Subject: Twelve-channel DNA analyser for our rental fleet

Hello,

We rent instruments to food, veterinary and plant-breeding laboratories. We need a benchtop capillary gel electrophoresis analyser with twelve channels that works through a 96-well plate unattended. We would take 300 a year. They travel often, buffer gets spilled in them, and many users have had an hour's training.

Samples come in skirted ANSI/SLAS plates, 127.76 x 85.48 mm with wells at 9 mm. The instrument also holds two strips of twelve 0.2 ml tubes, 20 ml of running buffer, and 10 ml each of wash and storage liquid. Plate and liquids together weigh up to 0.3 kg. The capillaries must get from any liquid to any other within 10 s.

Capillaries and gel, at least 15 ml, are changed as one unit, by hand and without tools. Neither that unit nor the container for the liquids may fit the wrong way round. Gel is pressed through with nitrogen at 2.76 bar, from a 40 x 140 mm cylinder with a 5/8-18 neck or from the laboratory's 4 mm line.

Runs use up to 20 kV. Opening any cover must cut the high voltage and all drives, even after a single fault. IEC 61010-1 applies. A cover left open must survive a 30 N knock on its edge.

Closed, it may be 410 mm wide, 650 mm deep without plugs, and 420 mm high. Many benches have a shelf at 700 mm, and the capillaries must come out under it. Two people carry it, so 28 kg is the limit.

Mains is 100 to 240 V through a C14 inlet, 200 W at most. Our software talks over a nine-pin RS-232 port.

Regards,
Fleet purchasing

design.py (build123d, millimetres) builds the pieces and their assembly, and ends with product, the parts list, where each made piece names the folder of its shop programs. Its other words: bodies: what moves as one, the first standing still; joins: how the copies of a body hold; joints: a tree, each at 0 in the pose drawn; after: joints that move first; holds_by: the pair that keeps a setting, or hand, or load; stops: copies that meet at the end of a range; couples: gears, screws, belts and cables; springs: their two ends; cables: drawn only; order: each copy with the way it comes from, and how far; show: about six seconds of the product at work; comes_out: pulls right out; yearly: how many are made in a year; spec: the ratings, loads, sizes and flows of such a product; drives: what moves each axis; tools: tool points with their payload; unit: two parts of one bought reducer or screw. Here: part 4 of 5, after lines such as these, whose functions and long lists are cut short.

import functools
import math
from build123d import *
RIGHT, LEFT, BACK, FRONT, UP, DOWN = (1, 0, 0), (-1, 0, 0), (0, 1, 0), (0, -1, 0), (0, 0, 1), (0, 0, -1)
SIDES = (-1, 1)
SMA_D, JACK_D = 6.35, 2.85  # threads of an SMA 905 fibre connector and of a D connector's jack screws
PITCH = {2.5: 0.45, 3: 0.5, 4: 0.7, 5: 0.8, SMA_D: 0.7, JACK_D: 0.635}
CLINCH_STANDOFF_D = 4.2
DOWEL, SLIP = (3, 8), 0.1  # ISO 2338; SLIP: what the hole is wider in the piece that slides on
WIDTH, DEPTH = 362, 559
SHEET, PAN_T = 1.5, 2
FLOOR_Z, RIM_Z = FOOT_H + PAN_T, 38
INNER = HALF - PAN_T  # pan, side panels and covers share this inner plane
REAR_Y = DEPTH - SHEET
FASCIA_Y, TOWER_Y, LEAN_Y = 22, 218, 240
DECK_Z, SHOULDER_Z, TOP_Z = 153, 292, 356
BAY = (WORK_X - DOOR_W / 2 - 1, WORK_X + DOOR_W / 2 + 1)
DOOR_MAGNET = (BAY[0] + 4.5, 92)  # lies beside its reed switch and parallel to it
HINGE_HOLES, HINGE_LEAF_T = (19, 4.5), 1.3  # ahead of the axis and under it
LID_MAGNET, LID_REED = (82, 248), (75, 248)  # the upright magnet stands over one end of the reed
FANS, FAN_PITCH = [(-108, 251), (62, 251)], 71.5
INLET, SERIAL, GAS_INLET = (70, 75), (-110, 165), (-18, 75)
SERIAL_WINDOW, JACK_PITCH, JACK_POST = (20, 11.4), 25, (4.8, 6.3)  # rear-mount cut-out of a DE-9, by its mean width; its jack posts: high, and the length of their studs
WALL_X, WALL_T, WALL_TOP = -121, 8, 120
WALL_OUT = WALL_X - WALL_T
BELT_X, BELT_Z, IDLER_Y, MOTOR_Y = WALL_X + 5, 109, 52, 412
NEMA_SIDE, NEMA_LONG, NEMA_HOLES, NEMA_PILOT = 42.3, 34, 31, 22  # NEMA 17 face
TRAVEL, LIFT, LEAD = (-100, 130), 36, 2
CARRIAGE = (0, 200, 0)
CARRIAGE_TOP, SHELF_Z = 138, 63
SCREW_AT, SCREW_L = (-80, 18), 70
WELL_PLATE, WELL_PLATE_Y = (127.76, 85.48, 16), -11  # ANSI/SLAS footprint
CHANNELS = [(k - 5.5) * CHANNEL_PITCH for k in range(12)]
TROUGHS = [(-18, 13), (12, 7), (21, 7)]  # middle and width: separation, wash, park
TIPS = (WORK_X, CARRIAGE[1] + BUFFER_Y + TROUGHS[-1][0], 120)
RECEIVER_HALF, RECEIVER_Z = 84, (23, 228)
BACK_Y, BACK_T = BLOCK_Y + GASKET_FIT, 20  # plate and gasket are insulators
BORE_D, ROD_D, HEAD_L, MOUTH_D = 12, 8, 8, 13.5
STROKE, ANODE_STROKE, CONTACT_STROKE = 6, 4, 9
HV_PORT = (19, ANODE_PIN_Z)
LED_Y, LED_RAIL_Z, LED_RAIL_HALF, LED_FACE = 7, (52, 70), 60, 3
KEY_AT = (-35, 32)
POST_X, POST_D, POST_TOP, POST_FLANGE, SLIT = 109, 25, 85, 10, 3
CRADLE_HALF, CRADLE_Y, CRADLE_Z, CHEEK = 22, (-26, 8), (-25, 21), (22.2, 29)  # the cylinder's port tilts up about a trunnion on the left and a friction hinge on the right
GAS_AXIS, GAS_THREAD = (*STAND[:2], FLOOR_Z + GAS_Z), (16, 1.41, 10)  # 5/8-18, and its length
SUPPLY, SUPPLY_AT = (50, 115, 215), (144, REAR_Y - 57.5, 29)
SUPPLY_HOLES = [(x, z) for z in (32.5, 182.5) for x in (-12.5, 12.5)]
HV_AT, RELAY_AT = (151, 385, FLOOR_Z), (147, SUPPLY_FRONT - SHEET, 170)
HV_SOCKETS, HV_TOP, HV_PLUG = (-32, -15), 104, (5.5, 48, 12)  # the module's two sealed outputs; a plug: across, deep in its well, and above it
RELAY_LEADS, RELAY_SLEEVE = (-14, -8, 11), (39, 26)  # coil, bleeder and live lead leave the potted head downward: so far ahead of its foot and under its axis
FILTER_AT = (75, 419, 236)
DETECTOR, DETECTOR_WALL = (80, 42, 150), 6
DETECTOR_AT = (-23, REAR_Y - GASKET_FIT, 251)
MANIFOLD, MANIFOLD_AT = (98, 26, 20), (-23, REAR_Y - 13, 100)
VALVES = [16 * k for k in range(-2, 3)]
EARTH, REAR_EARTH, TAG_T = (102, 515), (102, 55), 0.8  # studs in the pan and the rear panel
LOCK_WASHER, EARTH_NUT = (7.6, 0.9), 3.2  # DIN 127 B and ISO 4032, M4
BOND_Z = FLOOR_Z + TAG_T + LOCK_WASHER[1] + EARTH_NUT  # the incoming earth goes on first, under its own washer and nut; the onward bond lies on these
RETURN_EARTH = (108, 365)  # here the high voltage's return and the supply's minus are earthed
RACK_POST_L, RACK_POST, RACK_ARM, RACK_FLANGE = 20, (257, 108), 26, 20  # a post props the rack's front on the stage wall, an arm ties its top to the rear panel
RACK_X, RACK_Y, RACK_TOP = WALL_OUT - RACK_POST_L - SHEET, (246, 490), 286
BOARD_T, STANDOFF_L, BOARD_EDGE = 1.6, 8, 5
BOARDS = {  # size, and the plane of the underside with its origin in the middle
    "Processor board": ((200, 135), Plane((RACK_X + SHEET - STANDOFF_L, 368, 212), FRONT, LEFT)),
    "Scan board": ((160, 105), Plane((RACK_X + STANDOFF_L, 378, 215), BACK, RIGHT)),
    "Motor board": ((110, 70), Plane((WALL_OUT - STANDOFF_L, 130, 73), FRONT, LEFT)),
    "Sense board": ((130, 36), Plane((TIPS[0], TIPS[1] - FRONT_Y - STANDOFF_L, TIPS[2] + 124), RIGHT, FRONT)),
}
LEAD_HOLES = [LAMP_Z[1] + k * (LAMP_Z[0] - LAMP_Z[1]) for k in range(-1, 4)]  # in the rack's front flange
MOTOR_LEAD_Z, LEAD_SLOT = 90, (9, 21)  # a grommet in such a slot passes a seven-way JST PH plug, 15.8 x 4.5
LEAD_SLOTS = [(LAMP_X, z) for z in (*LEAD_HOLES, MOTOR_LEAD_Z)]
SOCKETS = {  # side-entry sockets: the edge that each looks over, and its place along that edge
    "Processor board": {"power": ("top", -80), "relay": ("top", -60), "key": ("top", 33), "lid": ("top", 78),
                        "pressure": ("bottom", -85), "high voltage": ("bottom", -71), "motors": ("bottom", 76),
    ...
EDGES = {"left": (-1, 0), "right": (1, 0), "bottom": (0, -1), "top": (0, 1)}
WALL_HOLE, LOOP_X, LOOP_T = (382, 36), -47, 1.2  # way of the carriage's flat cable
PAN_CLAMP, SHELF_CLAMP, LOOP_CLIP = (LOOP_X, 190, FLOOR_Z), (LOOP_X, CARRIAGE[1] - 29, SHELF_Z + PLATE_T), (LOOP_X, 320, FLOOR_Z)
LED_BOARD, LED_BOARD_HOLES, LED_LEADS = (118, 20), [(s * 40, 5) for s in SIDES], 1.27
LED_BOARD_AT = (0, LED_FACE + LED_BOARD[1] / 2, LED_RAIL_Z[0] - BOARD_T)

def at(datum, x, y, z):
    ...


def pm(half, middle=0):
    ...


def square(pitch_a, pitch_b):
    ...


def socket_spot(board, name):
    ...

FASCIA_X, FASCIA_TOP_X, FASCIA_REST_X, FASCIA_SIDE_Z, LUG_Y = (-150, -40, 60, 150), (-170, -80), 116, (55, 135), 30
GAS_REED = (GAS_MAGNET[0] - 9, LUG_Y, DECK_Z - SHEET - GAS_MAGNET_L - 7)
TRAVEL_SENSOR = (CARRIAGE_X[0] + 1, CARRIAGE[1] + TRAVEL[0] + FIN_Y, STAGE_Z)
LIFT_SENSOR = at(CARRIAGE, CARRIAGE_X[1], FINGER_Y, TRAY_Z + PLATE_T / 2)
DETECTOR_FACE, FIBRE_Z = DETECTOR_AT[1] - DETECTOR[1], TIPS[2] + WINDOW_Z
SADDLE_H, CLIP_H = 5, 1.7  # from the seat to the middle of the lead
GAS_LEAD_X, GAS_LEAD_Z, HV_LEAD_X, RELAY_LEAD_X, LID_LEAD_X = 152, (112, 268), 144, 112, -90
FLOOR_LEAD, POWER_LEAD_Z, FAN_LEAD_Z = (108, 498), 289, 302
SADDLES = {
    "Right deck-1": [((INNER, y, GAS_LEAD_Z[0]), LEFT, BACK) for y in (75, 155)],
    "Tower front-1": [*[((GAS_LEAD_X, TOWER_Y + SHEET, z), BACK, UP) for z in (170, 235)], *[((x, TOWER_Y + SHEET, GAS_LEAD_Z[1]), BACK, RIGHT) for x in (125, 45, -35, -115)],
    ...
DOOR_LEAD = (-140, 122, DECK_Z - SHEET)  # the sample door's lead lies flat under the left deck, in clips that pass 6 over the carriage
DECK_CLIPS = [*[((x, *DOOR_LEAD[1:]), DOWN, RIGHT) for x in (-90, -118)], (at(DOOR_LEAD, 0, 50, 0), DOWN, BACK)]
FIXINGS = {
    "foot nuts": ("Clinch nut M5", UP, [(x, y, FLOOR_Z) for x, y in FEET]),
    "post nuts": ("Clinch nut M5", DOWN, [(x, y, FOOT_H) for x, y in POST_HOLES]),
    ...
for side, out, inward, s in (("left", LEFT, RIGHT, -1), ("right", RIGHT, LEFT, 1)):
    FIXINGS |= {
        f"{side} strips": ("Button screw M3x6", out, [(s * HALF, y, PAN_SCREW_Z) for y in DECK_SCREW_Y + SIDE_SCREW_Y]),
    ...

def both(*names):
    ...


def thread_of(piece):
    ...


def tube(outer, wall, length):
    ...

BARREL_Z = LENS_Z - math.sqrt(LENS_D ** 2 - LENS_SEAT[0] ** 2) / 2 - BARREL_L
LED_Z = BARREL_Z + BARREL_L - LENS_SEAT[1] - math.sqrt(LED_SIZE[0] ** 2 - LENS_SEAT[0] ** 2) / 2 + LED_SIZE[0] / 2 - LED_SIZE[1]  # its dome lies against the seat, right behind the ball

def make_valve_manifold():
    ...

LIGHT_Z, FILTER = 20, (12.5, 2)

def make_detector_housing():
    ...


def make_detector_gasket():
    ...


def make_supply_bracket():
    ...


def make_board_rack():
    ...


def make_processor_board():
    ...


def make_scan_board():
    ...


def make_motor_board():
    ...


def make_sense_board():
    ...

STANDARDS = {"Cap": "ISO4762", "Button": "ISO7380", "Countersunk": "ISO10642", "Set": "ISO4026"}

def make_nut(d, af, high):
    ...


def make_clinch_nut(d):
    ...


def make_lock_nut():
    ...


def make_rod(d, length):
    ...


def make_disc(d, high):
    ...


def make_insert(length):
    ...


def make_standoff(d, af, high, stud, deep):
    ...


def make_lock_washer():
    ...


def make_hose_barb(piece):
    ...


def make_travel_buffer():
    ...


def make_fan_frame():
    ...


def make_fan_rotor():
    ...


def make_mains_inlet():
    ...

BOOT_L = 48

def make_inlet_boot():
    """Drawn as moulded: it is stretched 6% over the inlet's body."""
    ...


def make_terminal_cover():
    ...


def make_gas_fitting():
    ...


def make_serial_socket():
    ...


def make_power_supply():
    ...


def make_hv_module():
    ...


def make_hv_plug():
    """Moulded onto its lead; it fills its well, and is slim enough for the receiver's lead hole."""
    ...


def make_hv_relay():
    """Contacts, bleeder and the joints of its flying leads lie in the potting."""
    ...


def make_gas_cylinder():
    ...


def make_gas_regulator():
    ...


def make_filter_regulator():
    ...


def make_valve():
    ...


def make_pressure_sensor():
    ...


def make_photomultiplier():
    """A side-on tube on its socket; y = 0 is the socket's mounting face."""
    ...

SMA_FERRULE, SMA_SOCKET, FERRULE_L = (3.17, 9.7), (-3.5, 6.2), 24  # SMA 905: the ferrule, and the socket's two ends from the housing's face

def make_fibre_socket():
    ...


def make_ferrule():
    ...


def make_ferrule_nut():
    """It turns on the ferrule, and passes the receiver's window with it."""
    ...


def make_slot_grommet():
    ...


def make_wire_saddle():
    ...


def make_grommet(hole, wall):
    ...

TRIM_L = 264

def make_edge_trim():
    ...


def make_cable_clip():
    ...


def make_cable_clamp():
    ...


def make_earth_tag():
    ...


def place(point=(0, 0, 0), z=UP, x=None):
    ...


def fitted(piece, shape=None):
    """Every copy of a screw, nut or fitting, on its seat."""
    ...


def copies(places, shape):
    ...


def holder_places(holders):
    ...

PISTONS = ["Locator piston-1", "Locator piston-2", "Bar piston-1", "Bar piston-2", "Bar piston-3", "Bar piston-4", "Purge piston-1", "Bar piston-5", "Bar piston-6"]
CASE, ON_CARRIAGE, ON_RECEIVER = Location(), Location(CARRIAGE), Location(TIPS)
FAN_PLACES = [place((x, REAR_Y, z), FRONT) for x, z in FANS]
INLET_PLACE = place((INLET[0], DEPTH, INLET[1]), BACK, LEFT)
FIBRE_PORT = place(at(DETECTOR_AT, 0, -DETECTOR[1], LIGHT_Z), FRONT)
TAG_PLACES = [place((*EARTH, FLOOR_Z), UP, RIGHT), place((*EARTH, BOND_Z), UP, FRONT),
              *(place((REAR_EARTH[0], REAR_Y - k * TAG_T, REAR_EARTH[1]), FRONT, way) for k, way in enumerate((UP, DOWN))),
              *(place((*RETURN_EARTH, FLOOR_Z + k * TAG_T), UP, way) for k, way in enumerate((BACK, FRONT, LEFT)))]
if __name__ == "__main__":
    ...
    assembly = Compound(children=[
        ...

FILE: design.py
        place(at(GAS_AXIS, 0, CRADLE_Y[0], 0), FRONT) * make_gas_regulator(),  # Gas regulator-1
        place(at(GAS_AXIS, 0, CRADLE_Y[0] - 18, 0), FRONT) * make_gas_cylinder(),  # Nitrogen cylinder-1
        place((GAS_INLET[0], DEPTH, GAS_INLET[1]), BACK) * make_gas_fitting(),  # Gas fitting-1
        place((GAS_INLET[0], REAR_Y, GAS_INLET[1]), FRONT) * make_nut(12, 14, 4),  # Fitting nut-1
        Location(FILTER_AT) * make_filter_regulator(),  # Filter regulator-1
        Location(FILTER_AT) * make_nut(20, 26, 5),  # Panel nut-1
        Location(MANIFOLD_AT) * make_valve_manifold(),  # Valve manifold-1
        *copies([Location(at(MANIFOLD_AT, x, 0, MANIFOLD[2])) for x in VALVES], make_valve()),  # Valve
        place(at(MANIFOLD_AT, -MANIFOLD[0] / 2, 3.5, 6), LEFT) * make_pressure_sensor(),  # Pressure sensor-1
        Location(DETECTOR_AT) * make_detector_housing(),  # Detector housing-1
        Location(DETECTOR_AT) * make_detector_gasket(),  # Detector gasket-1
        Location(at(DETECTOR_AT, 0, DETECTOR_WALL - DETECTOR[1], 0)) * make_photomultiplier(),  # Photomultiplier-1
        place(at(DETECTOR_AT, 0, DETECTOR_WALL - DETECTOR[1], LIGHT_Z), FRONT) * make_disc(*FILTER),  # Optical filter-1
        FIBRE_PORT * make_fibre_socket(),  # Fibre socket-1
        FIBRE_PORT * make_ferrule(),  # Fibre ferrule-1
        FIBRE_PORT * make_ferrule_nut(),  # Ferrule nut-1
        place(at(DETECTOR_AT, 0, -20, 5 - DETECTOR[2] / 2), DOWN) * make_grommet(6, 5),  # Detector grommet-1
        Location(SUPPLY_AT) * make_power_supply(),  # Power supply-1
        Location(SUPPLY_AT) * make_terminal_cover(),  # Terminal cover-1
        CASE * make_supply_bracket(),  # Supply bracket-1
        Location(HV_AT) * make_hv_module(),  # High voltage module-1
        *copies([Location(at(HV_AT, 0, y, HV_TOP)) for y in HV_SOCKETS], make_hv_plug()),  # High voltage plug
        place(RELAY_AT, FRONT) * make_hv_relay(),  # Discharge relay-1
        *copies(FAN_PLACES, make_fan_frame()),  # Fan frame
        *copies(FAN_PLACES, make_fan_rotor()),  # Fan rotor
        INLET_PLACE * make_mains_inlet(),  # Mains inlet-1
        INLET_PLACE * make_inlet_boot(),  # Inlet boot-1
        place((SERIAL[0], REAR_Y, SERIAL[1]), BACK, LEFT) * make_serial_socket(),  # Serial socket-1
        *copies(TAG_PLACES, make_earth_tag()),  # Earth tag
        CASE * make_board_rack(),  # Board rack-1
        *copies([place((x, RACK_Y[0] + SHEET, z), FRONT) for x, z in LEAD_SLOTS], make_slot_grommet()),  # Grommet
        Location((RACK_X + SHEET / 2, RACK_Y[0] + 10 + TRIM_L / 2, RACK_TOP)) * make_edge_trim(),  # Edge trim-1
        place((WALL_OUT, *WALL_HOLE), RIGHT) * make_grommet(12, WALL_T),  # Wall grommet-1
        *copies([Location(LOOP_CLIP), *holder_places(DECK_CLIPS)], make_cable_clip()),  # Cable clip
        *copies(holder_places([holder for holders in SADDLES.values() for holder in holders]), make_wire_saddle()),  # Wire saddle
        *copies(map(Location, (PAN_CLAMP, SHELF_CLAMP)), make_cable_clamp()),  # Cable clamp
        BOARDS["Processor board"][1].location * make_processor_board(),  # Processor board-1
        BOARDS["Scan board"][1].location * make_scan_board(),  # Scan board-1
        BOARDS["Motor board"][1].location * make_motor_board(),  # Motor board-1
        BOARDS["Sense board"][1].location * make_sense_board(),  # Sense board-1
        *fitted("Clinch nut M3", make_clinch_nut(3)),  # Clinch nut M3
        *fitted("Clinch nut M4", make_clinch_nut(4)),  # Clinch nut M4
        *fitted("Clinch nut M5", make_clinch_nut(5)),  # Clinch nut M5
        *fitted("Dowel pin", make_rod(*DOWEL)),  # Dowel pin
        *fitted("Clinch stud M3x6", make_disc(3, 6)),  # Clinch stud M3x6
        *fitted("Clinch stud M3x10", make_disc(3, 10)),  # Clinch stud M3x10
        *fitted("Clinch stud M4x12", make_disc(4, 12)),  # Clinch stud M4x12
        *fitted("Clinch stud M4x16", make_disc(4, 16)),  # Clinch stud M4x16
        *fitted("Clinch standoff", tube(CLINCH_STANDOFF_D, 0.6, STANDOFF_L)),  # Clinch standoff
        *fitted("Standoff", make_standoff(3, 5.5, STANDOFF_L, 6, 6)),  # Standoff
        *fitted("Rack post", make_standoff(4, 7, RACK_POST_L, 6, 9)),  # Rack post
        *fitted("Jack post", make_standoff(JACK_D, 4.75, *JACK_POST, 4)),  # Jack post
        *fitted("Insert M3", make_insert(4)),  # Insert M3
        *fitted("Short insert M3", make_insert(3)),  # Short insert M3
        *fitted("Nut M3", make_nut(3, 5.5, 2.4)),  # Nut M3
        *fitted("Nut M4", make_nut(4, 7, EARTH_NUT)),  # Nut M4
        *fitted("Lock washer M4", make_lock_washer()),  # Lock washer M4
        *fitted("Lock nut M4", make_lock_nut()),  # Lock nut M4
        *fitted("Hose barb", make_hose_barb("Hose barb")),  # Hose barb
        *fitted("Long hose barb", make_hose_barb("Long hose barb")),  # Long hose barb
        *fitted("Travel buffer", make_travel_buffer()),  # Travel buffer
        *fitted("Button screw M3x4"),  # Button screw M3x4
        *fitted("Button screw M3x6"),  # Button screw M3x6
        *fitted("Button screw M3x8"),  # Button screw M3x8
        *fitted("Button screw M4x6"),  # Button screw M4x6
        *fitted("Button screw M4x8"),  # Button screw M4x8
        *fitted("Button screw M4x10"),  # Button screw M4x10
        *fitted("Button screw M4x12"),  # Button screw M4x12
        *fitted("Button screw M5x10"),  # Button screw M5x10
        *fitted("Button screw M5x16"),  # Button screw M5x16
        *fitted("Cap screw M2.5x6"),  # Cap screw M2.5x6
        *fitted("Cap screw M2.5x16"),  # Cap screw M2.5x16
        *fitted("Cap screw M3x6"),  # Cap screw M3x6
        *fitted("Cap screw M3x8"),  # Cap screw M3x8
        *fitted("Cap screw M3x10"),  # Cap screw M3x10
        *fitted("Cap screw M3x12"),  # Cap screw M3x12
        *fitted("Cap screw M3x20"),  # Cap screw M3x20
        *fitted("Cap screw M4x12"),  # Cap screw M4x12
        *fitted("Cap screw M4x35"),  # Cap screw M4x35
        *fitted("Cap screw M4x55"),  # Cap screw M4x55
        *fitted("Cap screw M5x16"),  # Cap screw M5x16
        *fitted("Cap screw M5x30"),  # Cap screw M5x30
        *fitted("Cap screw M5x35"),  # Cap screw M5x35
        *fitted("Cap screw nylon M3x12"),  # Cap screw nylon M3x12
        *fitted("Cap screw nylon M5x30"),  # Cap screw nylon M5x30
        *fitted("Countersunk screw M4x12"),  # Countersunk screw M4x12
        *fitted("Set screw M3x5"),  # Set screw M3x5
        *fitted("Set screw M5x8"),  # Set screw M5x8
    ])


def named(*sets):
    """The copies that make up these sets of fixings."""
    counts, found = {}, {}
    for name, (piece, _, spots) in FIXINGS.items():
        found[name] = [f"{piece}-{counts.get(piece, 0) + k + 1}" for k in range(len(spots))]
        counts[piece] = counts.get(piece, 0) + len(spots)
    return [copy for name in sets for copy in found[name]]


def many(piece, count=12, first=1):
    return [f"{piece}-{k}" for k in range(first, first + count)]


def put(names, way=None, travel=30):
    return {"put": [names] if isinstance(names, str) else names, **({"from": way, "travel": travel} if way else {})}


def fix(*sets, backward=False):
    """A step for each set of fixings, which come along their axes."""
    return [put(named(name), [-v if backward else v for v in FIXINGS[name][1]], 6 + (thread_of(FIXINGS[name][0])[1] if "screw" in FIXINGS[name][0] else 8)) for name in sets]


def saddles(host):
    """The saddles on this copy, each with the way that it stands."""
    every = [(on, way) for on, holders in SADDLES.items() for _, way, _ in holders]
    return [(f"Wire saddle-{k + 1}", way) for k, (on, way) in enumerate(every) if on == host]


def stick(host):
    return [put(saddle, way, 10) for saddle, way in saddles(host)]


def group(name, steps, way, travel):
    return [{"group": name, "steps": steps}, put("@" + name, way, travel)]


def piston_steps(k, way, *extra):
    return [put(f"Piston spring-{k + 1}", way, 30), *group(f"piston {k + 1}", [put(PISTONS[k]), put(f"Piston seal-{k + 1}", way, 8), *extra], way, 50)]


def bought(what, material, finish, grams, *threads, **more):
    return {"bought": what, "material": material, "finish": finish, "grams": grams, **({"threads": list(threads)} if threads else {}), **more}


def thread(male, d, start, end, pitch=None):
    return {"male": male, "d": d, "pitch": pitch or PITCH[d], "from": start, "to": end}


SILVER, GREY, STEEL, ALLOY, ACETAL = "#c4c4c6 paint", "#8a827e paint", "steel DC01", "aluminium 6061-T6", "acetal (POM)"
MADE = [
    (STEEL, SILVER, ["Base pan", "Rear panel", "Tower front", "Upper cover", "Side panel", "Left deck", "Right deck", "Gas door"]),
    ("mild steel S235", "zinc steel", ["Short strip", "Long strip"]), (STEEL, "zinc steel", ["Carriage top", "Belt cap", "Gusset", "Supply bracket", "Board rack"]),
    ("ABS", SILVER, ["Fascia"]), ("ABS", GREY, ["Hood front", "Hood top", "Lid"]),
    ("acrylic", "#14105a clear plastic", ["Sample door"]),
    (ALLOY, "aluminium", ["Stage base", "Stage wall", "Carriage plate", "Motor shelf", "Belt jaw", "Lift bracket", "Tray frame",
                          "Mount block", "Post foot", "Strut foot", "Regulator stand", "Regulator cradle", "Valve manifold"]),
    (ALLOY, "black anodised aluminium", ["Detector housing"]),
    (ACETAL, "black plastic", ["Receiver block", "Front plate", "Back plate", "Contact block", "Pin bar", "LED rail"]), ("ABS", "black plastic", ["LED barrel"]),
    (ACETAL, "white plastic", ["Locator piston", "Bar piston", "Purge piston"]),
    ("PP", "white plastic", ["Buffer tray"]),
    ("PC", "dark grey plastic", ["Lower body", "Middle body", "Groove cap"]), ("PC", "clear", ["Reservoir", "Anode bar"]),
    ("ABS", "#1d3f8f plastic", ["Front cover", "Rear cover"]),
    ("silicone", "white rubber", ["Receiver gasket"]), ("rubber NBR", "black rubber", ["Detector gasket"]),
    ("stainless steel 303", "stainless steel", ["Post"]), ("stainless steel 316", "stainless steel", ["Cathode"]), ("stainless steel 316", "gold", ["Anode pin"]),
    ("spring steel", "steel", ["Piston spring"]), ("stainless steel 304", "stainless steel", ["Barrel spring"]),
    ("FR4", "green plastic", [*BOARDS, "LED board"]),
]
TRAVEL_GUIDE = "profile rail and carriage miniature 12, long, 300 long, 3.72 kN"
LIFT_GUIDE = "profile rail and carriage miniature 9, standard, 68 long, 1.86 kN"
TRAVEL_STEPPER = "NEMA stepper motor 17, 42 x 34, D shaft 5, 0.26 N m, 1.3 A"
LIFT_STEPPER = "lead screw stepper motor 17 x 34, Tr8 x 2, 70 long, 1.3 A"
IDLER_UNIT, PIVOT_UNIT = "idler pulley GT2, 20 teeth, with two ball bearings, bore 5", "friction torque hinge, side pivot, 0.3 N m"
HINGE_UNIT = "miniature friction torque hinge, 12 wide, one leaf tapped M3, 0.15 N m"
PORT_UNIT = "friction torque hinge, round barrel 10 across and 12 long, 0.6 N m"
FIBRE_PLUG = "SMA 905 fibre bundle plug with a captive coupling nut, 12 fibres, bends to 40 radius"
FAN_UNIT = "fan with brushless motor, 80 x 80 x 25, 24 V 2.4 W, 64 m3/h"
NEMA_THREADS = [thread(False, 3, (x, y, 0), (x, y, -4.5)) for x, y in square(NEMA_HOLES, NEMA_HOLES)]
BOUGHT = {
    **{piece: {"bought": f"{STANDARDS[piece.split()[0]]} {piece.split()[-1]}", "finish": "stainless steel"} for piece, _, _ in FIXINGS.values() if "screw" in piece},
    "Clinch nut M3": {"bought": "CLINCH M3"}, "Clinch nut M4": {"bought": "CLINCH M4"}, "Clinch nut M5": {"bought": "CLINCH M5"},
    **{f"Cap screw nylon {size}": {"bought": f"ISO4762 {size}", "material": "PA6", "finish": "white plastic"} for size in ("M3x12", "M5x30")},
    "Dowel pin": {"bought": "ISO2338 3x8"}, "Guide pin": {"bought": "ISO2338 4x32"}, "Trunnion": {"bought": "ISO2338 6x14"}, "Stop pin": {"bought": "ISO2338 6x60"},
    "Port hinge": bought(PORT_UNIT, "steel", "zinc steel", 6), "Port hinge shaft": bought(PORT_UNIT, "hardened steel", "hardened steel", 4),
    "Clinch stud M4x16": {"bought": "STUD M4x16"}, "Nut M4": {"bought": "ISO4032 M4"},
    "Lock washer M4": bought("spring lock washer M4, DIN 127 B, 4.1 x 7.6 x 0.9", "zinc steel", "zinc steel", 0.186),
    "Rack post": bought("male-female hexagon standoff M4 x 20 + 6, brass", "brass", "brass", 7, thread(True, 4, (0, 0, 0), (0, 0, -6)), thread(False, 4, (0, 0, RACK_POST_L), (0, 0, RACK_POST_L - 9))),
    "Jack post": bought("D-sub jack post, 4-40 inside and outside, 4.8 high, stud 6.3", "brass", "nickel", 0.8,
                        thread(True, JACK_D, (0, 0, 0), (0, 0, -JACK_POST[1])), thread(False, JACK_D, (0, 0, JACK_POST[0]), (0, 0, JACK_POST[0] - 4))),
    "Clinch stud M3x6": {"bought": "STUD M3x6"}, "Clinch stud M3x10": {"bought": "STUD M3x10"}, "Clinch stud M4x12": {"bought": "STUD M4x12"}, "Clinch standoff": {"bought": "STANDOFF M3x8"},
    "Insert M3": {"bought": "INSERT M3x4"}, "Short insert M3": {"bought": "INSERT M3x3"}, "Nut M3": {"bought": "ISO4032 M3"}, "Lock nut M4": {"bought": "ISO10511 M4"},
    "Lid pin": bought("grooved pin 4 x 20, grooves over half its length, ISO 8745", "steel", "zinc steel", 2), "Rest pin": {"bought": "ISO2338 4x32"}, "Lid magnet": {"bought": "MAGNET 6x3"},
    "Door magnet": bought("neodymium bar magnet in a self-adhesive housing 23 x 6 x 6, magnetised along its length", "ABS", "black plastic", 3),
    "Gas door magnet": bought("neodymium disc magnet 5 x 2, N42, magnetised along its axis, in the tip of a round housing 9 x 9 with an M3 thread", "ABS", "black plastic", 3, thread(False, 3, (0, 0, 0), (0, 0, -5.5))),
    "Piston seal": {"bought": "ORING 9x1.5", "material": "rubber NBR"}, "Purge seal": {"bought": "ORING 3x1.5", "material": "silicone"},  # 50 Shore
    "Reservoir seal": bought("O-ring 71 x 1.5, silicone, 50 Shore", "silicone", "white rubber", 0.5),
    "Collecting lens": bought("ball lens 2 mm, sapphire", "glass", "clear", 0.02),
    "Standoff": bought("male-female hexagon standoff M3 x 8 + 6, brass", "brass", "brass", 1.7, thread(True, 3, (0, 0, 0), (0, 0, -6)), thread(False, 3, (0, 0, 8), (0, 0, 2))),
    "Hose barb": bought("hose barb fitting M5 for 4 x 2.5 tube, with sealing washer", "brass", "nickel", 2, thread(True, 5, (0, 0, 0), (0, 0, -4))),
    "Long hose barb": bought("hose barb fitting M5 for 4 x 2.5 tube, thread 10 long, with sealing washer", "brass", "nickel", 2.8, thread(True, 5, (0, 0, 0), (0, 0, -10))),
    "Travel buffer": bought("polyurethane stop buffer 7 x 7 with M3 stud", "steel", "black rubber", 1, thread(True, 3, (0, 0, 0), (0, 0, -6))),
    "Foot": bought("rubber foot 25 x 20 with steel washer, screw hole M5, 14 kg", "rubber", "black rubber", 10),
    "Pivot block": bought(PIVOT_UNIT, "zinc", "black paint", 14, thread(False, 3, (7.5, 0, 4), (7.5, 0, -4))),
    "Pivot leaf": bought(PIVOT_UNIT, "zinc", "black paint", 12),
    "Gas hinge": bought(HINGE_UNIT, "stainless steel", "black paint", 2, thread(False, 3, (0, 3, -HINGE_HOLES[1]), (0, 1, -HINGE_HOLES[1]))),
    "Gas hinge leaf": bought(HINGE_UNIT, "stainless steel", "black paint", 3),
    "Interlock switch": bought("self-adhesive two-channel reed switch, two contacts normally open, for 24 V DC, 0.5 A", "ABS", "black plastic", 3),
    "Power lamp": bought("panel indicator lamp 8 mm, LED, 24 V DC, green", "PC", "#30e080 plastic", 5, thread(True, 8, (0, 0, 0), (0, 0, -18), 0.75)),
    "High voltage lamp": bought("panel indicator lamp 8 mm, LED, 24 V DC, amber", "PC", "#a87828 plastic", 5, thread(True, 8, (0, 0, 0), (0, 0, -18), 0.75)),
    "Lamp nut": bought("panel nut M8 x 0.75", "brass", "nickel", 0.6, thread(False, 8, (0, 0, 0), (0, 0, 2), 0.75)),
    "Travel rail": bought(TRAVEL_GUIDE, "bearing steel", "ground steel", 195),
    "Travel block": bought(TRAVEL_GUIDE, "bearing steel", "ground steel", 54, *[thread(False, 3, (x, y, 13), (x, y, 9.5)) for x, y in square(20, 20)]),
    "Lift rail": bought(LIFT_GUIDE, "bearing steel", "ground steel", 26),
    "Lift block": bought(LIFT_GUIDE, "bearing steel", "ground steel", 16, *[thread(False, 3, (x, y, 10), (x, y, 7)) for x, y in square(10, 15)]),
    "Travel motor": bought(TRAVEL_STEPPER, "steel", "black paint", 212, *NEMA_THREADS),
    "Travel shaft": bought(TRAVEL_STEPPER, "stainless steel 303", "ground steel", 8),
    "Lift motor": bought(LIFT_STEPPER, "steel", "black paint", 200, *NEMA_THREADS),
    "Lift screw": bought(LIFT_STEPPER, "stainless steel 304", "stainless steel", 40, thread(True, 8, (0, 0, 3), (0, 0, SCREW_L), LEAD)),
    "Lift nut": bought(LIFT_STEPPER, "brass", "brass", 14, thread(False, 8, (0, 0, -10), (0, 0, 5), LEAD)),
    "Timing pulley": bought("toothed belt wheel GT2, 20 teeth, flanged, 16 x 15.6, bore 5, with set screw", "aluminium 6061", "aluminium", 6, thread(False, 3, (2.5, 0, 8), (8, 0, 8))),
    "Idler sleeve": bought(IDLER_UNIT, "bearing steel", "ground steel", 2), "Idler wheel": bought(IDLER_UNIT, "aluminium 6061", "aluminium", 4),
    "Belt": bought("timing belt GT2, 6 wide, endless, 760 long, 380 teeth", "rubber", "black rubber", 6, flexible=True),
    "Home sensor": bought("slotted optical sensor, 5 mm gap, 5 V, with a keyed 3-pin plug", "PC", "black plastic", 3),
    "Well plate": bought("96-well skirted PCR plate, ANSI/SLAS", "PP", "white plastic", 25, prop=True),
    "Marker strip": bought("strip of twelve 0.2 ml tubes", "PP", "clear", 2, prop=True),
    "Probe": bought("fibre probe, 2 mm steel ferrule with collar, press ring and sapphire ball lens", "stainless steel", "stainless steel", 0.4),
    "Spring pin": bought("spring contact pin 2 x 17.5 at work, with press ring, gold-plated, 1 N at 1 mm of its 2 mm travel", "brass", "gold", 0.3),
    "Anode contact": bought("spring contact pin 2 x 8.5 at work, with collar and solder cup, gold-plated, 0.6 N at 0.7 mm of its 1.4 mm travel", "brass", "gold", 0.15),
    "Potting": bought("epoxy potting resin, 20 kV a mm, 1 ml", "epoxy", "black plastic", 1.3),
    "LED": bought("LED 3 mm without flange, green 525 nm, 15 cd at 20 mA, with flying leads", "epoxy", "#30e080 clear plastic", 0.1),
    "Ball lens": bought("ball lens 2.5 mm, crown glass", "glass", "clear", 0.02),
    "Capillary": bought("fused silica capillary 0.36 x 170, bore 0.075, polyimide coated, with a window 4 long laser-stripped 134 from the tip", "glass", "#b07820 plastic", 0.04),
    "Excitation fibre": bought("hard-clad silica fibre 0.25 x 53, core 0.2, NA 0.22, bends to 16 radius, polished in a 1.25 x 6.4 ferrule", "glass", "#e07820 plastic", 0.05, flexible=True),
    "Key socket": bought("memory key receptacle, 8 contacts", "PBT", "black plastic", 5), "Memory key": bought("serial EEPROM key", "PBT", "black plastic", 3),
    "Gas regulator": bought("piercing regulator with relief and check valve, 5/8-18 inlet, preset to 5 bar", "aluminium", "aluminium", 110, thread(False, GAS_THREAD[0], (0, 0, 18), (0, 0, 7), GAS_THREAD[1])),
    "Nitrogen cylinder": bought("nitrogen cylinder 40 x 140, 95 ml, 5/8-18 neck", "steel", "zinc steel", 270, thread(True, GAS_THREAD[0], (0, 0, 0), (0, 0, -GAS_THREAD[2]), GAS_THREAD[1])),
    "Gas fitting": bought("self-sealing push-in bulkhead fitting for 4 mm tube, M12 x 1", "brass", "brass", 14, thread(True, 12, (0, 0, 0), (0, 0, -14), 1)),
    "Fitting nut": bought("panel nut M12 x 1", "brass", "brass", 2, thread(False, 12, (0, 0, 0), (0, 0, 4), 1)),
    "Filter regulator": bought("miniature filter regulator, 0 to 4 bar, set to 2.76 bar, with a tee on its inlet", "PBT", "light grey plastic", 110, thread(True, 20, (0, 0, 0), (0, 0, 8), 1.5)),
    "Panel nut": bought("panel nut M20 x 1.5", "acetal", "black plastic", 3, thread(False, 20, (0, 0, 0), (0, 0, 5), 1.5)),
    "Valve": bought("miniature solenoid valve 3/2, 15 mm, 1 mm bore, manifold mount with seals, 24 V 1 W", "PBT", "black plastic", 35),
    "Pressure sensor": bought("pressure sensor 0 to 6 bar, M5, 5 V", "stainless steel", "stainless steel", 18, thread(True, 5, (0, 0, 0), (0, 0, -4))),
    "Photomultiplier": bought("side-on photomultiplier 28 mm on a socket with its own high-voltage supply, 12 V", "glass", "dark grey plastic", 110,
                              *[thread(False, 3, (s * 10, 0, -42), (s * 10, 6, -42)) for s in SIDES]),
    "Optical filter": bought("long-pass filter 590 nm, 12.5 x 2", "glass", "orange clear", 0.6),
    "Fibre socket": bought("SMA 905 bulkhead socket, 1/4-36", "stainless steel", "stainless steel", 2, thread(True, SMA_D, (0, 0, 0), (0, 0, SMA_SOCKET[0])), thread(True, SMA_D, (0, 0, 1.5), (0, 0, SMA_SOCKET[1]))),
    "Fibre ferrule": bought(FIBRE_PLUG, "stainless steel", "stainless steel", 3), "Ferrule nut": bought(FIBRE_PLUG, "stainless steel", "stainless steel", 1.4, thread(False, SMA_D, (0, 0, 2), (0, 0, 8))),
    "Power supply": bought("enclosed power supply 100 to 240 V in, 24 V 200 W, 215 x 115 x 50", "aluminium", "aluminium", 950,
                           *[thread(False, 4, (x, s * SUPPLY[1] / 2, z), (x, s * (SUPPLY[1] / 2 - 6), z)) for x, z in SUPPLY_HOLES for s in SIDES]),
    "High voltage module": bought("potted high-voltage module, 24 V in, 0 to 20 kV 0.4 mA, with enable and two sealed output sockets", "epoxy", "black plastic", 420),
    "High voltage plug": bought("moulded silicone high-voltage plug, 25 kV, on a 2 mm FEP lead", "silicone", "#c0281e plastic", 2),
    "Discharge relay": bought("potted high-voltage relay 25 kV with bleeder and flying leads, normally closed, coil 24 V", "epoxy", "#7a4a28 plastic", 150),
    "Fan frame": bought(FAN_UNIT, "PBT", "black plastic", 44), "Fan rotor": bought(FAN_UNIT, "PBT", "dark grey plastic", 30),
    "Mains inlet": bought("IEC appliance inlet with switch and 4 A slow fuse, C14, 10 A 250 V, screwed", "PA6", "black plastic", 30),
    "Inlet boot": bought("insulating boot for a switched and fused C14 inlet", "rubber", "black rubber", 12),
    "Terminal cover": bought("clip-on cover for a 9-way terminal block", "PC", "clear", 4),
    "Serial socket": bought("D-sub socket, 9 pins, with 4-40 nuts", "steel", "nickel", 9, *[thread(False, JACK_D, (x, 0, 0), (x, 0, -5.5)) for x in pm(JACK_PITCH / 2)]),
    "Grommet": bought("oval rubber grommet for a 9 x 21 slot in 1.5 mm sheet, opening 7 x 19", "rubber", "black rubber", 0.4),
    "Detector grommet": bought("rubber grommet for a 6 mm hole in a 5 mm wall, bore 4", "rubber", "black rubber", 0.2),
    "Wall grommet": bought("rubber grommet for a 12 mm hole in an 8 mm wall, bore 10", "rubber", "black rubber", 0.5),
    "Edge trim": bought("push-on rubber edge trim for 1.5 mm sheet, 264 long", "rubber", "black rubber", 9),
    "Wire saddle": bought("self-adhesive snap-in wire saddle, base 14 x 14, opening 6 x 6", "PA6", "light grey plastic", 0.4),
    "Cable clip": bought("self-adhesive flat cable clip, 14 wide", "PA6", "light grey plastic", 0.6),
    "Cable clamp": bought("flat cable clamp, 10 wide, for two M3 screws", "PA6", "light grey plastic", 1),
    "Earth tag": bought("ring terminal M4, 1.5 mm2", "copper", "tin", 1),
}

STAGE_STEPS = [
    put("Stage base-1"), *fix("stage dowels"), put("Stage wall-1", UP), *fix("wall", "rail dowels"), put("Wall grommet-1", RIGHT, 15),
    put("Travel rail-1", RIGHT), *fix("travel rail"), put("Travel block-1", FRONT, 190), *fix("buffers"),
    put(["Travel motor-1", "Travel shaft-1"], LEFT), *fix("travel motor"), put("Timing pulley-1", RIGHT), *fix("pulley"),
    put(["Idler sleeve-1", "Idler wheel-1"], RIGHT), *fix("idler"), put("Home sensor-1", UP), *fix("travel sensor"),
    {"put": ["Belt-1"], "in_place": "wound"},  # on the bare pulleys; the carriage's jaw then slides in between its two runs
    *group("carriage", [put("Carriage plate-1"), *fix("block dowels", "lift dowels"), put("Motor shelf-1", RIGHT), *fix("shelf"), put("Belt jaw-1", LEFT), *fix("belt jaw"),
                        put("Lift rail-1", RIGHT), *fix("lift rail"), put("Home sensor-2", RIGHT), *fix("lift sensor"),
                        put(["Lift motor-1", "Lift screw-1"], DOWN, 80), *fix("lift motor")], RIGHT, 70),
    *fix("carriage"), put("Lift block-1", UP, 70), put("Belt cap-1", UP), *fix("belt cap"),
    put("Lift bracket-1", RIGHT, 50), *fix("lift bracket"), put("Cable clamp-2", UP), *fix("shelf clamp"), put("Tray frame-1", UP, 70), *fix("tray"), put("Lift nut-1", UP, 70), *fix("lift nut"),
    put("Carriage top-1", UP), *fix("carriage top", "Motor board posts", "rack post"), put("Motor board-1", LEFT), *fix("Motor board"),
]
LED_STEPS = [
    put("LED rail-1"), *[step for k in range(1, 13) for step in group(f"barrel {k}", [put(f"LED barrel-{k}"), put(f"LED-{k}", DOWN, 20), put(f"Ball lens-{k}", UP, 5)], DOWN, 35)],
    put(many("Barrel spring"), DOWN, 15), put("LED board-1", DOWN), *fix("led board"),
]
FRONT_STEPS = [
    put("Front plate-1"), *fix("key pins"), *piston_steps(7, FRONT), *piston_steps(8, FRONT), put("Contact block-1", FRONT), *fix("contact block", "contact barb"),
    *group("contacts", [put("Pin bar-2"), put(many("Spring pin"), FRONT, 20)], BACK, 30), *fix("contact bar", "Sense board posts"), put("Sense board-1", FRONT), *fix("Sense board"),
]
# The bars hold four of the seven rear pistons down. Gasket and plate slide on over the guide pins, and the screws start 4 before the other springs begin to give.
RECEIVER_STEPS = [
    put("Receiver block-1"), put(many("Rest pin", 2), FRONT, 35), put(many("Guide pin", 2), BACK, 20),
    *[step for k in range(6) for step in piston_steps(k, BACK)], *piston_steps(6, BACK, put("Purge seal-1", FRONT, 5)),
    # The fibres' plug and the anode lead's plug are threaded out through the block's window and lead hole as the two bars go in.
    *group("probes", [put("Pin bar-1"), put(many("Probe"), BACK, 20)], FRONT, 45), *fix("probe bar"),
    *group("anodes", [put("Anode bar-1"), put(many("Anode contact", 2), BACK, 15), {"put": ["Potting-1"], "in_place": "poured"}], FRONT, 45), *fix("anode bar"),
    put("Receiver gasket-1", BACK), put("Back plate-1", BACK), *fix("back plate", "receiver barbs"), *group("lamps", LED_STEPS, FRONT, 45), *fix("led rail"),
    *group("receiver front", FRONT_STEPS, FRONT, 30), *fix("front plate", "front plate top"), put("Key socket-1", UP), *fix("key socket"),
    *group("mount", [put("Mount block-1"), *fix("mount dowels"), *stick("Mount block-1")], RIGHT, 30), *fix("mount"), put("Gusset-1", LEFT), *fix("gusset flange"),
]
CARTRIDGE_STEPS = [
    put("Lower body-1"), put(many("Cathode"), DOWN), put("Middle body-1", UP), *fix("lower body"), put(many("Capillary"), UP, 175),
    {"put": many("Excitation fibre"), "in_place": "threaded"}, put("Groove cap-1", FRONT, 15), put(many("Collecting lens"), BACK, 12),
    *group("reservoir", [put("Reservoir-1"), put(many("Anode pin", 2), BACK, 12), put("Reservoir seal-1", DOWN, 8)], UP, 20), *fix("reservoir"), put("Front cover-1", FRONT), put("Rear cover-1", BACK),
]
PORT_STEPS = [
    put("Regulator stand-1"), *group("cradle", [put("Regulator cradle-1"), put("Gas regulator-1", FRONT, 45), *fix("regulator")], UP, 50),
    put("Trunnion-1", LEFT, 16), put(["Port hinge-1", "Port hinge shaft-1"], RIGHT, 18), put("Stop pin-1", LEFT, 65), put("Nitrogen cylinder-1", FRONT, 12),
]
FAN_NUTS = named("fan nuts")
REAR_STEPS = [
    put("Rear panel-1"), *fix(*both("rear nuts"), "cover top nuts", "inlet nuts"), *fix("rear earth stud", backward=True),
    put("Earth tag-3", FRONT), put("Earth tag-4", FRONT), *fix("rear earth nut"), put([*many("Fan frame", 2), *many("Fan rotor", 2)], FRONT),
    put(FAN_NUTS[::2], DOWN, 15), put(FAN_NUTS[1::2], UP, 15), *fix("fans"),
    put("Mains inlet-1", BACK, 40), *fix("inlet"), put("Inlet boot-1", FRONT), put("Serial socket-1", FRONT), *fix("serial"),
    put("Gas fitting-1", BACK), put("Fitting nut-1", FRONT),
    *group("detector", [put("Detector housing-1"), put("Detector grommet-1", DOWN, 10), put("Optical filter-1", BACK, 40), put("Photomultiplier-1", BACK, 40), *fix("photomultiplier"),
                        put("Fibre socket-1", FRONT), *stick("Detector housing-1"), put("Detector gasket-1", BACK)], FRONT, 50), *fix("detector"),
    *group("valves", [put("Valve manifold-1"), put(many("Valve", 5), UP), *fix("valves", "valve barbs", "feed barb"), put("Pressure sensor-1", LEFT)], FRONT, 40), *fix("manifold"),
    put("Power supply-1", FRONT), *fix("supply"), put("Terminal cover-1", UP, 20),
    *group("relay", [put("Supply bracket-1"), *fix("relay studs", backward=True), put("Discharge relay-1", FRONT), *fix("relay nuts"), *stick("Supply bracket-1"),
                     put("Filter regulator-1", DOWN, 40), put("Panel nut-1", UP, 35)], FRONT, 30), *fix("supply bracket"),
]
TOWER_STEPS = [
    put("Tower front-1"), *fix(*both("tower nut", "leg nuts"), "ledge nut"), put(["Power lamp-1", "High voltage lamp-1"], FRONT), put(many("Lamp nut", 2), BACK), *stick("Tower front-1"),
    *group("door", [put("Sample door-1"), put([*many("Pivot block", 2), *many("Pivot leaf", 2)], DOWN), put("Door magnet-1", DOWN)], FRONT, 30), *fix("right pivot"),
    *group("gas door", [put("Gas door-1"), *fix("leaf studs", backward=True), put([*many("Gas hinge", 2), *many("Gas hinge leaf", 2)], DOWN), *fix("leaf nuts"),
                        put("Gas door magnet-1", DOWN), *fix("gas magnet")], UP, 20), *fix("hinges"),
    *group("apron", [put("Hood front-1"), *fix("apron inserts")], FRONT, 30), *fix("apron"),
]
COVER_STEPS = [
    put("Upper cover-1"), *stick("Upper cover-1"),
    *group("hood", [put("Hood top-1"), *fix("hood inserts"), put("Interlock switch-2", DOWN), *stick("Hood top-1"), *group("lid", [put("Lid-1"), put("Lid magnet-1", DOWN)], UP, 30),
                    put("Lid pin-1", LEFT, 85), put("Lid pin-2", RIGHT, 50)], UP, 30), *fix("hood"),
]
ORDER = [
    put("Base pan-1"), *fix("foot nuts", "post nuts", "pan nuts", "clamp nuts"), *fix("earth stud", "return stud", backward=True), put(many("Foot", 4), DOWN), *fix("feet"),
    put([*many("Short strip", 2), *many("Long strip", 2)], UP), *fix(*both("strips")),
    put("Earth tag-1", UP), *fix("earth washer", "earth nut"), *[put(f"Earth tag-{k}", UP) for k in (2, 5, 6, 7)], *fix("bond nut", "return nut"),
    put("Cable clamp-1", UP), *fix("pan clamp"), *stick("Base pan-1"),
    *group("fascia", [put("Fascia-1"), *fix("fascia low inserts", "fascia top inserts", *both("fascia inserts")), put("Interlock switch-3", BACK, 15)], FRONT, 40), *fix("fascia"),
    *group("stage", STAGE_STEPS, UP, 140), *fix("stage"), put("Cable clip-1", UP, 10), put(["Well plate-1", "Buffer tray-1"], UP), put(many("Marker strip", 2), UP),
    *group("post foot", [put("Post foot-1"), *fix("foot dowels")], UP, 30), *fix("post foot"), put("Post-1", UP, 60), *fix("foot clamp"), put("Strut foot-1", UP), *fix("strut foot"),
    put("High voltage module-1", UP, 100), put(named("hv module"), UP, 110),
    *group("receiver", RECEIVER_STEPS, UP, 80), *fix("mount clamp", "gusset web"),
    {"group": "port", "steps": PORT_STEPS}, {"put": ["@port"], "path": [(0, 0, 45), (0, 8, 10), (0, 0, 245)]}, *fix("stand"),
    *group("rack", [put("Board rack-1"), *fix("rack nut"), put(many("Grommet", len(LEAD_SLOTS)), FRONT, 10), put("Edge trim-1", UP, 10),
                    *fix("Processor board posts", "Scan board posts", backward=True), put("Processor board-1", LEFT), put("Scan board-1", RIGHT), *fix("Processor board", "Scan board")], UP, 150), *fix("rack", "rack prop"),
    *group("rear", REAR_STEPS, BACK, 180), *fix(*both("rear"), "rack tie"),
    put(["Fibre ferrule-1", "Ferrule nut-1"], FRONT, 12), put(many("High voltage plug", 2), UP, 55), *group("tower", TOWER_STEPS, UP, 340), *fix(*both("leg")),
    *group("left deck", [put("Left deck-1"), put("Interlock switch-1", DOWN), put(many("Cable clip", len(DECK_CLIPS), 2), DOWN, 10)], UP, 20),
    *group("right deck", [put("Right deck-1"), *stick("Right deck-1")], RIGHT, 20),
    *fix("deck front", "deck rear", "left pivot", *both("deck", "deck front", "deck rear")),
    put("Side panel-1", LEFT), put("Side panel-2", RIGHT), *fix(*both("panel")),
    *group("cartridge", CARTRIDGE_STEPS, UP, 240), put("Memory key-1", UP),
    {"group": "cover", "steps": COVER_STEPS}, {"put": ["@cover"], "path": [(0, 4, 8), (0, 0, 225)]}, *fix("cover top", *both("cover")),
]

PRESSED = {"Base pan-1": ["foot nuts", "post nuts", "pan nuts", "clamp nuts", "earth stud", "return stud"], "Fascia-1": ["fascia low inserts", "fascia top inserts", *both("fascia inserts")],
           "Hood front-1": ["apron inserts"], "Hood top-1": ["hood inserts"], "Rear panel-1": [*both("rear nuts"), "cover top nuts", "inlet nuts", "rear earth stud"],
           "Tower front-1": [*both("tower nut", "leg nuts"), "ledge nut"], "Gas door-1": ["leaf studs"],
           "Stage base-1": ["stage dowels"], "Stage wall-1": ["rail dowels"], "Carriage plate-1": ["block dowels", "lift dowels"], "Post foot-1": ["foot dowels"],
           "Mount block-1": ["mount dowels"], "Front plate-1": ["key pins"],
           "Supply bracket-1": ["relay studs"], "Board rack-1": ["Processor board posts", "Scan board posts", "rack nut"]}
JOINS = [
    *[[copy, host, "press"] for host, sets in PRESSED.items() for copy in named(*sets)],  # clinched in the sheets; the knurled inserts are melted into the mouldings
    *[[pin, "Hood top-1", "press"] for pin in many("Lid pin", 2)],
    *[[probe, "Pin bar-1", "press"] for probe in many("Probe")], *[[pin, "Pin bar-2", "press"] for pin in many("Spring pin")],
    *[[pin, "Anode bar-1", "glue"] for pin in many("Anode contact", 2)], ["Potting-1", "Anode bar-1", "glue"],
    *[[pin, "Receiver block-1", "press"] for pin in many("Guide pin", 2)], *[[pin, "Regulator cradle-1", "press"] for pin in ("Port hinge shaft-1", "Stop pin-1")],
    *[[pivot, "Regulator stand-1", "press"] for pivot in ("Trunnion-1", "Port hinge-1")], *[[hv_plug, "High voltage module-1", "press"] for hv_plug in many("High voltage plug", 2)],
    ["Reservoir seal-1", "Reservoir-1", "press"], ["Inlet boot-1", "Mains inlet-1", "press"], ["Terminal cover-1", "Power supply-1", "clamp"],
    *[[leaf, "Sample door-1", "glue"] for leaf in many("Pivot leaf", 2)], ["Door magnet-1", "Sample door-1", "glue"], ["Lid magnet-1", "Lid-1", "glue"],
    ["Interlock switch-1", "Left deck-1", "glue"], ["Interlock switch-2", "Hood top-1", "glue"], ["Interlock switch-3", "Fascia-1", "glue"], ["Optical filter-1", "Detector housing-1", "glue"],
    *[[f"{piece}-{k}", f"LED barrel-{k}", "glue"] for piece in ("Ball lens", "LED") for k in range(1, 13)],
    *[[copy, "Lower body-1", "glue"] for copy in many("Cathode") + many("Excitation fibre")], ["Groove cap-1", "Middle body-1", "glue"],
    *[[f"Capillary-{k}", f"Cathode-{k}", "glue"] for k in range(1, 13)],  # epoxy fills the gap down to the needle's tip, so that it carries no liquid from well to well
    *[[glass, "Middle body-1", "glue"] for glass in many("Capillary") + many("Collecting lens")], *[[pin, "Reservoir-1", "glue"] for pin in many("Anode pin", 2)],
    ["Front cover-1", "Middle body-1", "glue"], ["Rear cover-1", "Middle body-1", "glue"],
    *[[grommet, "Board rack-1", "snap"] for grommet in many("Grommet", len(LEAD_SLOTS))], ["Detector grommet-1", "Detector housing-1", "snap"], ["Wall grommet-1", "Stage wall-1", "snap"],
    ["Edge trim-1", "Board rack-1", "clamp"], ["Cable clip-1", "Base pan-1", "glue"], *[[clip, "Left deck-1", "glue"] for clip in many("Cable clip", len(DECK_CLIPS), 2)],
    *[[saddle, host, "glue"] for host in SADDLES for saddle, _ in saddles(host)],
    ["Post-1", "Post foot-1", "clamp"], ["Post-1", "Mount block-1", "clamp"],
    ["Well plate-1", "Tray frame-1", "rests"], ["Buffer tray-1", "Tray frame-1", "rests"], *[[strip, "Buffer tray-1", "rests"] for strip in many("Marker strip", 2)],
]

# Each gas axis: its pistons, what else moves with them, the way and stroke, and the two copies that meet at the end.
# One valve works both locators; each piston is listed as an axis of its own
GAS_AXES = {
    "left locator": ([0], [], FRONT, STROKE, ["Locator piston-1", "Middle body-1"]),
    "right locator": ([1], [], FRONT, STROKE, ["Locator piston-2", "Middle body-1"]),
    "probes": ([2, 3], ["Pin bar-1", *many("Probe"), *named("probe bar")], FRONT, STROKE, ["Pin bar-1", "Rear cover-1"]),
    "anodes": ([4, 5], ["Anode bar-1", *many("Anode contact", 2), "Potting-1", *named("anode bar")], FRONT, ANODE_STROKE, ["Anode bar-1", "Reservoir-1"]),
    "purge": ([6], ["Purge seal-1"], FRONT, STROKE, ["Purge piston-1", "Reservoir-1"]),
    "contacts": ([7, 8], ["Pin bar-2", *many("Spring pin"), *named("contact bar")], BACK, CONTACT_STROKE, ["Bar piston-5", "Front plate-1"]),
}
GAS_BAR = 2.76
PISTON_N = round(GAS_BAR / 10 * math.pi * BORE_D ** 2 / 4)
ENGAGED = {name: axis[3] for name, axis in GAS_AXES.items()}

FIRST_ROW = TIPS[1] - (CARRIAGE[1] + WELL_PLATE_Y + CHANNELS[2])
SEPARATION = TROUGHS[-1][0] - TROUGHS[0][0]


# Cables, tubes and fibres. A way is a row of corners; a name before a corner puts it, and those after it, on that body.
def lead(d, finish, *way):
    body, bodies, points = "frame", [], []
    for item in way:
        if isinstance(item, str):
            body = item
        else:
            bodies.append(body)
            points.append(Vector(item))
    ways = [(b - a).normalized() for a, b in zip(points, points[1:])]
    through = [(bodies[0], points[0], ways[0])]
    for body, corner, before, after in zip(bodies[1:], points[1:], ways, ways[1:]):
        back = 4 * d * math.tan(math.radians(before.get_angle(after)) / 2)
        through += [(body, corner - before * back, before), (body, corner + after * back, after)]
    through.append((bodies[-1], points[-1], ways[-1]))
    apart = [b for a, b in zip([None, *through], through) if not a or (b[1] - a[1]).length > 0.05]
    return {"d": d, "finish": finish, "through": [[body, [round(v, 2) for v in point], [round(v, 3) for v in way]] for body, point, way in apart]}


def loom(cores, d, *way, flat=False):
    """So many cores side by side along one way, or the strips of a flat cable. More than three are drawn as two bundles."""
    if cores > 3:
        cores, d = 2, round(d * math.sqrt(cores / 2), 1)
    radius = 1.05 * d / (2 * math.sin(math.pi / cores))
    middle = lead(max(d, 2 * radius) if not flat else d, BLACK, *way)["through"]
    ways = [Vector(heading).normalized() for _, _, heading in middle]
    across = [ways[0].cross(Vector(UP if abs(ways[0].Z) < 0.9 else BACK)).normalized()]
    for before, after in zip(ways, ways[1:]):
        across.append(across[-1] - (before + after) * (across[-1].dot(after) / (1 + before.dot(after))))
    return [{"d": d, "finish": LIGHT if flat else CORE_COLOURS[k], "through": [
        [body, [round(v, 2) for v in Vector(point) + (u * math.cos(turn) + along_way.cross(u) * math.sin(turn)) * radius], heading]
        for (body, point, heading), along_way, u in zip(middle, ways, across)]} for k in range(cores) for turn in [2 * math.pi * k / cores]]


def plug(board, name, out, inside=3):
    """The way into a socket: a corner that lies so far in front of it, and the end of the lead in its plug."""
    (u, v), (du, dv) = socket_spot(board, name), EDGES[SOCKETS[board][name][0]]
    return [tuple(BOARDS[board][1].from_local_coords((u + k * du, v + k * dv, BOARD_T + 2.5))) for k in (out, -inside)]


def to_processor(name, out):
    return plug("Processor board", name, out, 10 if name == "power" else 3)


def level(way, x=None, y=None, z=None):
    """The corner before a way, which differs from its first in the given coordinates."""
    return [tuple(old if new is None else new for old, new in zip(way[0], (x, y, z))), *way]


def terminal(k, out):
    """The way to the k-th terminal of the power supply, from the front: three plus, three minus, earth, neutral, live."""
    return [at(SUPPLY_AT, x, 10 * k - 40, SUPPLY[2] + 8.2) for x in (-20 - out, -15)]


BLACK, RED, LIGHT, EARTH_GREEN, TUBE = "black rubber", "#c0281e plastic", "light grey plastic", "#7fb020 plastic", "#3a78d0 plastic"
CORE_COLOURS = [RED, BLACK, "white plastic"]
TABS_Y, EARTH_BARREL = DEPTH - 31, (EARTH[0] - 15, EARTH[1], FLOOR_Z + 2.5)
OVER_RACK = 291 - (212 + BOARDS["Processor board"][0][1] / 2)
COIL_LEAD, BLEEDER_LEAD, LIVE_LEAD = (at(RELAY_AT, x, -RELAY_SLEEVE[0], -RELAY_SLEEVE[1]) for x in RELAY_LEADS)
ANODE_PLUG, RELAY_PLUG = (at(HV_AT, 0, y, HV_TOP + HV_PLUG[2]) for y in HV_SOCKETS)
HV_ENTRY, HV_LEAD_TOP = at(TIPS, RECEIVER_HALF, *HV_PORT), TIPS[2] + POST_TOP + SADDLE_H
PLUG_X = to_processor("door", 0)[0][0]
TOWER_LEAD_Y, DETECTOR_LEAD_Y = TOWER_Y + SHEET + SADDLE_H, DETECTOR_FACE - SADDLE_H
TO_TOWER = to_processor("door", 0)[0][1] - TOWER_LEAD_Y
BOOT_Y, RETURN = DEPTH - BOOT_L - 11, (*RETURN_EARTH, FLOOR_Z + 2.5)
LOOP_LOW, LOOP_HIGH = PAN_CLAMP[2] + LOOP_T / 2, SHELF_CLAMP[2] + LOOP_T / 2
LOOP_R, LOOP_Y = (LOOP_HIGH - LOOP_LOW) / 2, SHELF_CLAMP[1] - 7 + TRAVEL[0] / 2  # the bend travels half as far as the carriage
LOOP = [(LOOP_X, LOOP_Y - LOOP_R * math.sin(a) / math.cos(math.pi / 8), LOOP_LOW + LOOP_R * (1 + math.cos(a) / math.cos(math.pi / 8))) for k in range(4) for a in [(2 * k + 1) * math.pi / 8]]
RISER = (LOOP_X, SHELF_CLAMP[1] + 13, LOOP_HIGH)
LIFT_PLUG = at(CARRIAGE, SCREW_AT[0], SCREW_AT[1] - NEMA_SIDE / 2 - 5, SHELF_Z - NEMA_LONG + 4.5)
MAINS = [
    lead(2.4, "#6b3a1e plastic", (INLET[0] + 7, TABS_Y, INLET[1] + 14), (INLET[0] + 7, BOOT_Y, INLET[1] + 14), (108, BOOT_Y, 120), *level(terminal(8, 16), z=180)),
    lead(2.4, "#2050c0 plastic", (INLET[0] - 7, TABS_Y, INLET[1] + 14), (INLET[0] - 7, BOOT_Y - 6, INLET[1] + 14), (108, BOOT_Y - 6, 134), *level(terminal(7, 16), z=180)),
    lead(2.4, EARTH_GREEN, (INLET[0], TABS_Y, INLET[1] - 11.5), (INLET[0], BOOT_Y, INLET[1] - 11.5), (45, BOOT_Y, INLET[1] - 11.5), *level([(45, *EARTH_BARREL[1:]), EARTH_BARREL], z=45)),
    lead(2.4, EARTH_GREEN, (EARTH[0], EARTH[1] + 15, BOND_Z + 2.2), (EARTH[0], REAR_Y - 2.5, BOND_Z + 2.2), (EARTH[0], REAR_Y - 2.5, REAR_EARTH[1] - 15)),
    lead(2.4, EARTH_GREEN, *reversed(terminal(6, 11)), (113, 520, 118), (REAR_EARTH[0], REAR_Y - 3, 98), (REAR_EARTH[0], REAR_Y - 3, REAR_EARTH[1] + 15)),
]
LOW_VOLTAGE = [
    *[lead(2.2, colour, *reversed(terminal(k, 12)), (112, terminal(k, 0)[0][1], POWER_LEAD_Z - 1.5), *[(x, DETECTOR_LEAD_Y + aside, POWER_LEAD_Z - 1.5) for x in (95, -80)],
           *level([(x, y + aside, z) for x, y, z in to_processor("power", OVER_RACK)], x=-115)) for k, colour, aside in ((0, RED, -1.2), (3, BLACK, 1.2))],
    lead(2.2, BLACK, *reversed(terminal(4, 10)), (114, 501.5, 215), (114, 480, 190), (114, 480, 45), (RETURN[0], 415, 45), at(RETURN, 0, 32, TAG_T), at(RETURN, 0, 15, TAG_T)),
    *loom(6, 1.3, *reversed(to_processor("motors", 54.5)), (PLUG_X, RACK_Y[0] - 12, MOTOR_LEAD_Z), *plug("Motor board", "processor", 20)),
    *loom(4, 1.3, (WALL_OUT - 29.5, MOTOR_Y, BELT_Z - NEMA_SIDE / 2 - 5), (WALL_OUT - 29.5, MOTOR_Y, 66), (-141.1, MOTOR_Y - 16, 66), *plug("Motor board", "travel motor", 24)),
    *loom(3, 0.9, at(TRAVEL_SENSOR, 0, -3.2, 1.5), at(TRAVEL_SENSOR, 0, -18, 1.5), (-141.1, 30, 30), *plug("Motor board", "travel sensor", 30)),
    # The carriage's high-flex flat cable is clamped on shelf and pan, and rolls upright between them without a twist; behind the upper clamp it parts to motor and sensor.
    *loom(2, LOOP_T, "carriage", LIFT_PLUG, (LIFT_PLUG[0], RISER[1], LIFT_PLUG[2]), (LIFT_PLUG[0], RISER[1], 43), (LOOP_X, RISER[1], 54), RISER, *LOOP[:2], "frame", *LOOP[2:],
          (LOOP_X, LOOP_CLIP[1] - 40, LOOP_LOW), at(LOOP_CLIP, 0, -15, 1.7), (LOOP_X, WALL_HOLE[0], FLOOR_Z + 1.7),
          (-62, *WALL_HOLE), (-141.1, *WALL_HOLE), (-141.1, 300, WALL_HOLE[1]), *plug("Motor board", "carriage", 40), flat=True),
    *loom(3, 0.9, "carriage", at(LIFT_SENSOR, 1.5, 0, -3.2), at(LIFT_SENSOR, 1.5, 0, -24), at(RISER, -20, 0, -14), at(RISER, -3, 0, -12), at(RISER, -3, 0, 0.5), at(RISER, -3, -9, 0.5)),
    *loom(9, 0.8, *reversed(to_processor("scan", 12)), *plug("Scan board", "processor", 22)),
    *loom(2, 1.2, at(at(TIPS, *LED_BOARD_AT), 0, 0, -4), at(TIPS, 0, LED_BOARD_AT[1], 38), at(TIPS, 0, BACK_Y + BACK_T + 9, 38), (-100, 372, 150), *plug("Scan board", "leds", 13), flat=True),
    *loom(4, 1.2, at(DETECTOR_AT, 0, -20, -58), at(DETECTOR_AT, 0, -20, -86), (DETECTOR_AT[0], 509, 165), (-90, 509, 165), (-110, 438, 148), *plug("Scan board", "photomultiplier", 14.5)),
    *loom(7, 0.9, *reversed(plug("Sense board", "processor", 20)), (-100, TOWER_LEAD_Y, LEAD_HOLES[3]), *to_processor("sense", TO_TOWER)),
    *loom(3, 1.1, (SERIAL[0], REAR_Y - 12, SERIAL[1]), (SERIAL[0], 522, SERIAL[1]), *to_processor("serial", 40)),
    *loom(2, 1.1, (FANS[0][0] - 39.8, REAR_Y - 12, FANS[0][1]), *to_processor("left fan", REAR_Y - 12 - 468)),
    *loom(2, 1.1, (FANS[1][0], REAR_Y - 12, FANS[1][1] + 39.8), (FANS[1][0], REAR_Y - 12, FAN_LEAD_Z), *[(x, DETECTOR_LEAD_Y, FAN_LEAD_Z) for x in (FANS[1][0], -110)],
          *[(x, DETECTOR_LEAD_Y, 291) for x in (-130, PLUG_X)], *to_processor("right fan", DETECTOR_LEAD_Y - 468)),
    *[core for k, x in enumerate(VALVES) for core in loom(2, 0.9, at(MANIFOLD_AT, x, -6.5, 50), (MANIFOLD_AT[0] + x, 522 - 2 * k, 150), (-100, 522 - 2 * k, 150),
           *[(px, py, pz + 8 - 4 * k) for px, py, pz in to_processor("valves", 54 - 2 * k)])],
    *loom(3, 1.1, at(MANIFOLD_AT, -MANIFOLD[0] / 2 - 24, 3.5, 6), *level(to_processor("pressure", 38.5), y=MANIFOLD_AT[1] + 3.5)),
    *loom(5, 1.1, at(HV_AT, -19, 25, 10), (FLOOR_LEAD[0], HV_AT[1] + 25, FLOOR_Z + SADDLE_H), *[(x, FLOOR_LEAD[1], FLOOR_Z + SADDLE_H) for x in (FLOOR_LEAD[0], PLUG_X)], *to_processor("high voltage", 90)),
    *loom(2, 1.1, COIL_LEAD, at(COIL_LEAD, 0, 0, -12), *[(RELAY_LEAD_X, RELAY_AT[1] - SADDLE_H, z) for z in (COIL_LEAD[2] - 12, POWER_LEAD_Z + 1.6)],
          *[(x, DETECTOR_LEAD_Y, POWER_LEAD_Z + 1.6) for x in (80, -72)], *level(to_processor("relay", OVER_RACK), x=-100)),
    *loom(6, 0.7, at(TIPS, KEY_AT[0], KEY_AT[1] + 6, RECEIVER_Z[1] + 3.5), at(TIPS, KEY_AT[0], 50, RECEIVER_Z[1] + 3.5), (-90, 335, 351.5), *level(to_processor("key", OVER_RACK), x=-90)),
    *loom(4, 1, (LID_REED[0] - 11.5, LID_REED[1], TOP_Z - SADDLE_H), *[(LID_LEAD_X, y, TOP_Z - SHEET - SADDLE_H) for y in (LID_REED[1], 290)], *level(to_processor("lid", OVER_RACK), x=-105)),
    *loom(4, 1, (BAY[0] - 5, DOOR_MAGNET[1] + 11.5, 148.5), (BAY[0] - 5, DOOR_LEAD[1], DOOR_LEAD[2] - CLIP_H), *[at(DOOR_LEAD, 0, y, -CLIP_H) for y in (0, 62)],
          *[(DOOR_LEAD[0], y, 143) for y in (197, TOWER_LEAD_Y)], *to_processor("door", TO_TOWER)),
    *loom(4, 1, *[at(GAS_REED, x, 0, 3) for x in (-11.5, -24)], (GAS_REED[0] - 24, LUG_Y - 2, GAS_LEAD_Z[0]), *[(INNER - SADDLE_H, y, GAS_LEAD_Z[0]) for y in (42, 178)],
          *[(GAS_LEAD_X, y, 125) for y in (204, TOWER_LEAD_Y)], *[(x, TOWER_LEAD_Y, GAS_LEAD_Z[1]) for x in (GAS_LEAD_X, -135)], *to_processor("gas door", TO_TOWER)),
    *[lead(0.5, colour, at(TIPS, x + s * LED_LEADS / 2, LED_Y, LED_Z), at(TIPS, x + s * LED_LEADS / 2, LED_Y, BARREL_Z - 2), at(TIPS, x + s * LED_LEADS / 2, LED_Y + 1.4, LED_RAIL_Z[0] + 5),
           at(TIPS, x + s * LED_LEADS / 2, LED_Y, LED_RAIL_Z[0] + 2), at(TIPS, x + s * LED_LEADS / 2, LED_Y, LED_RAIL_Z[0])) for x in CHANNELS for s, colour in zip(SIDES, (BLACK, RED))],  # through barrel and spring
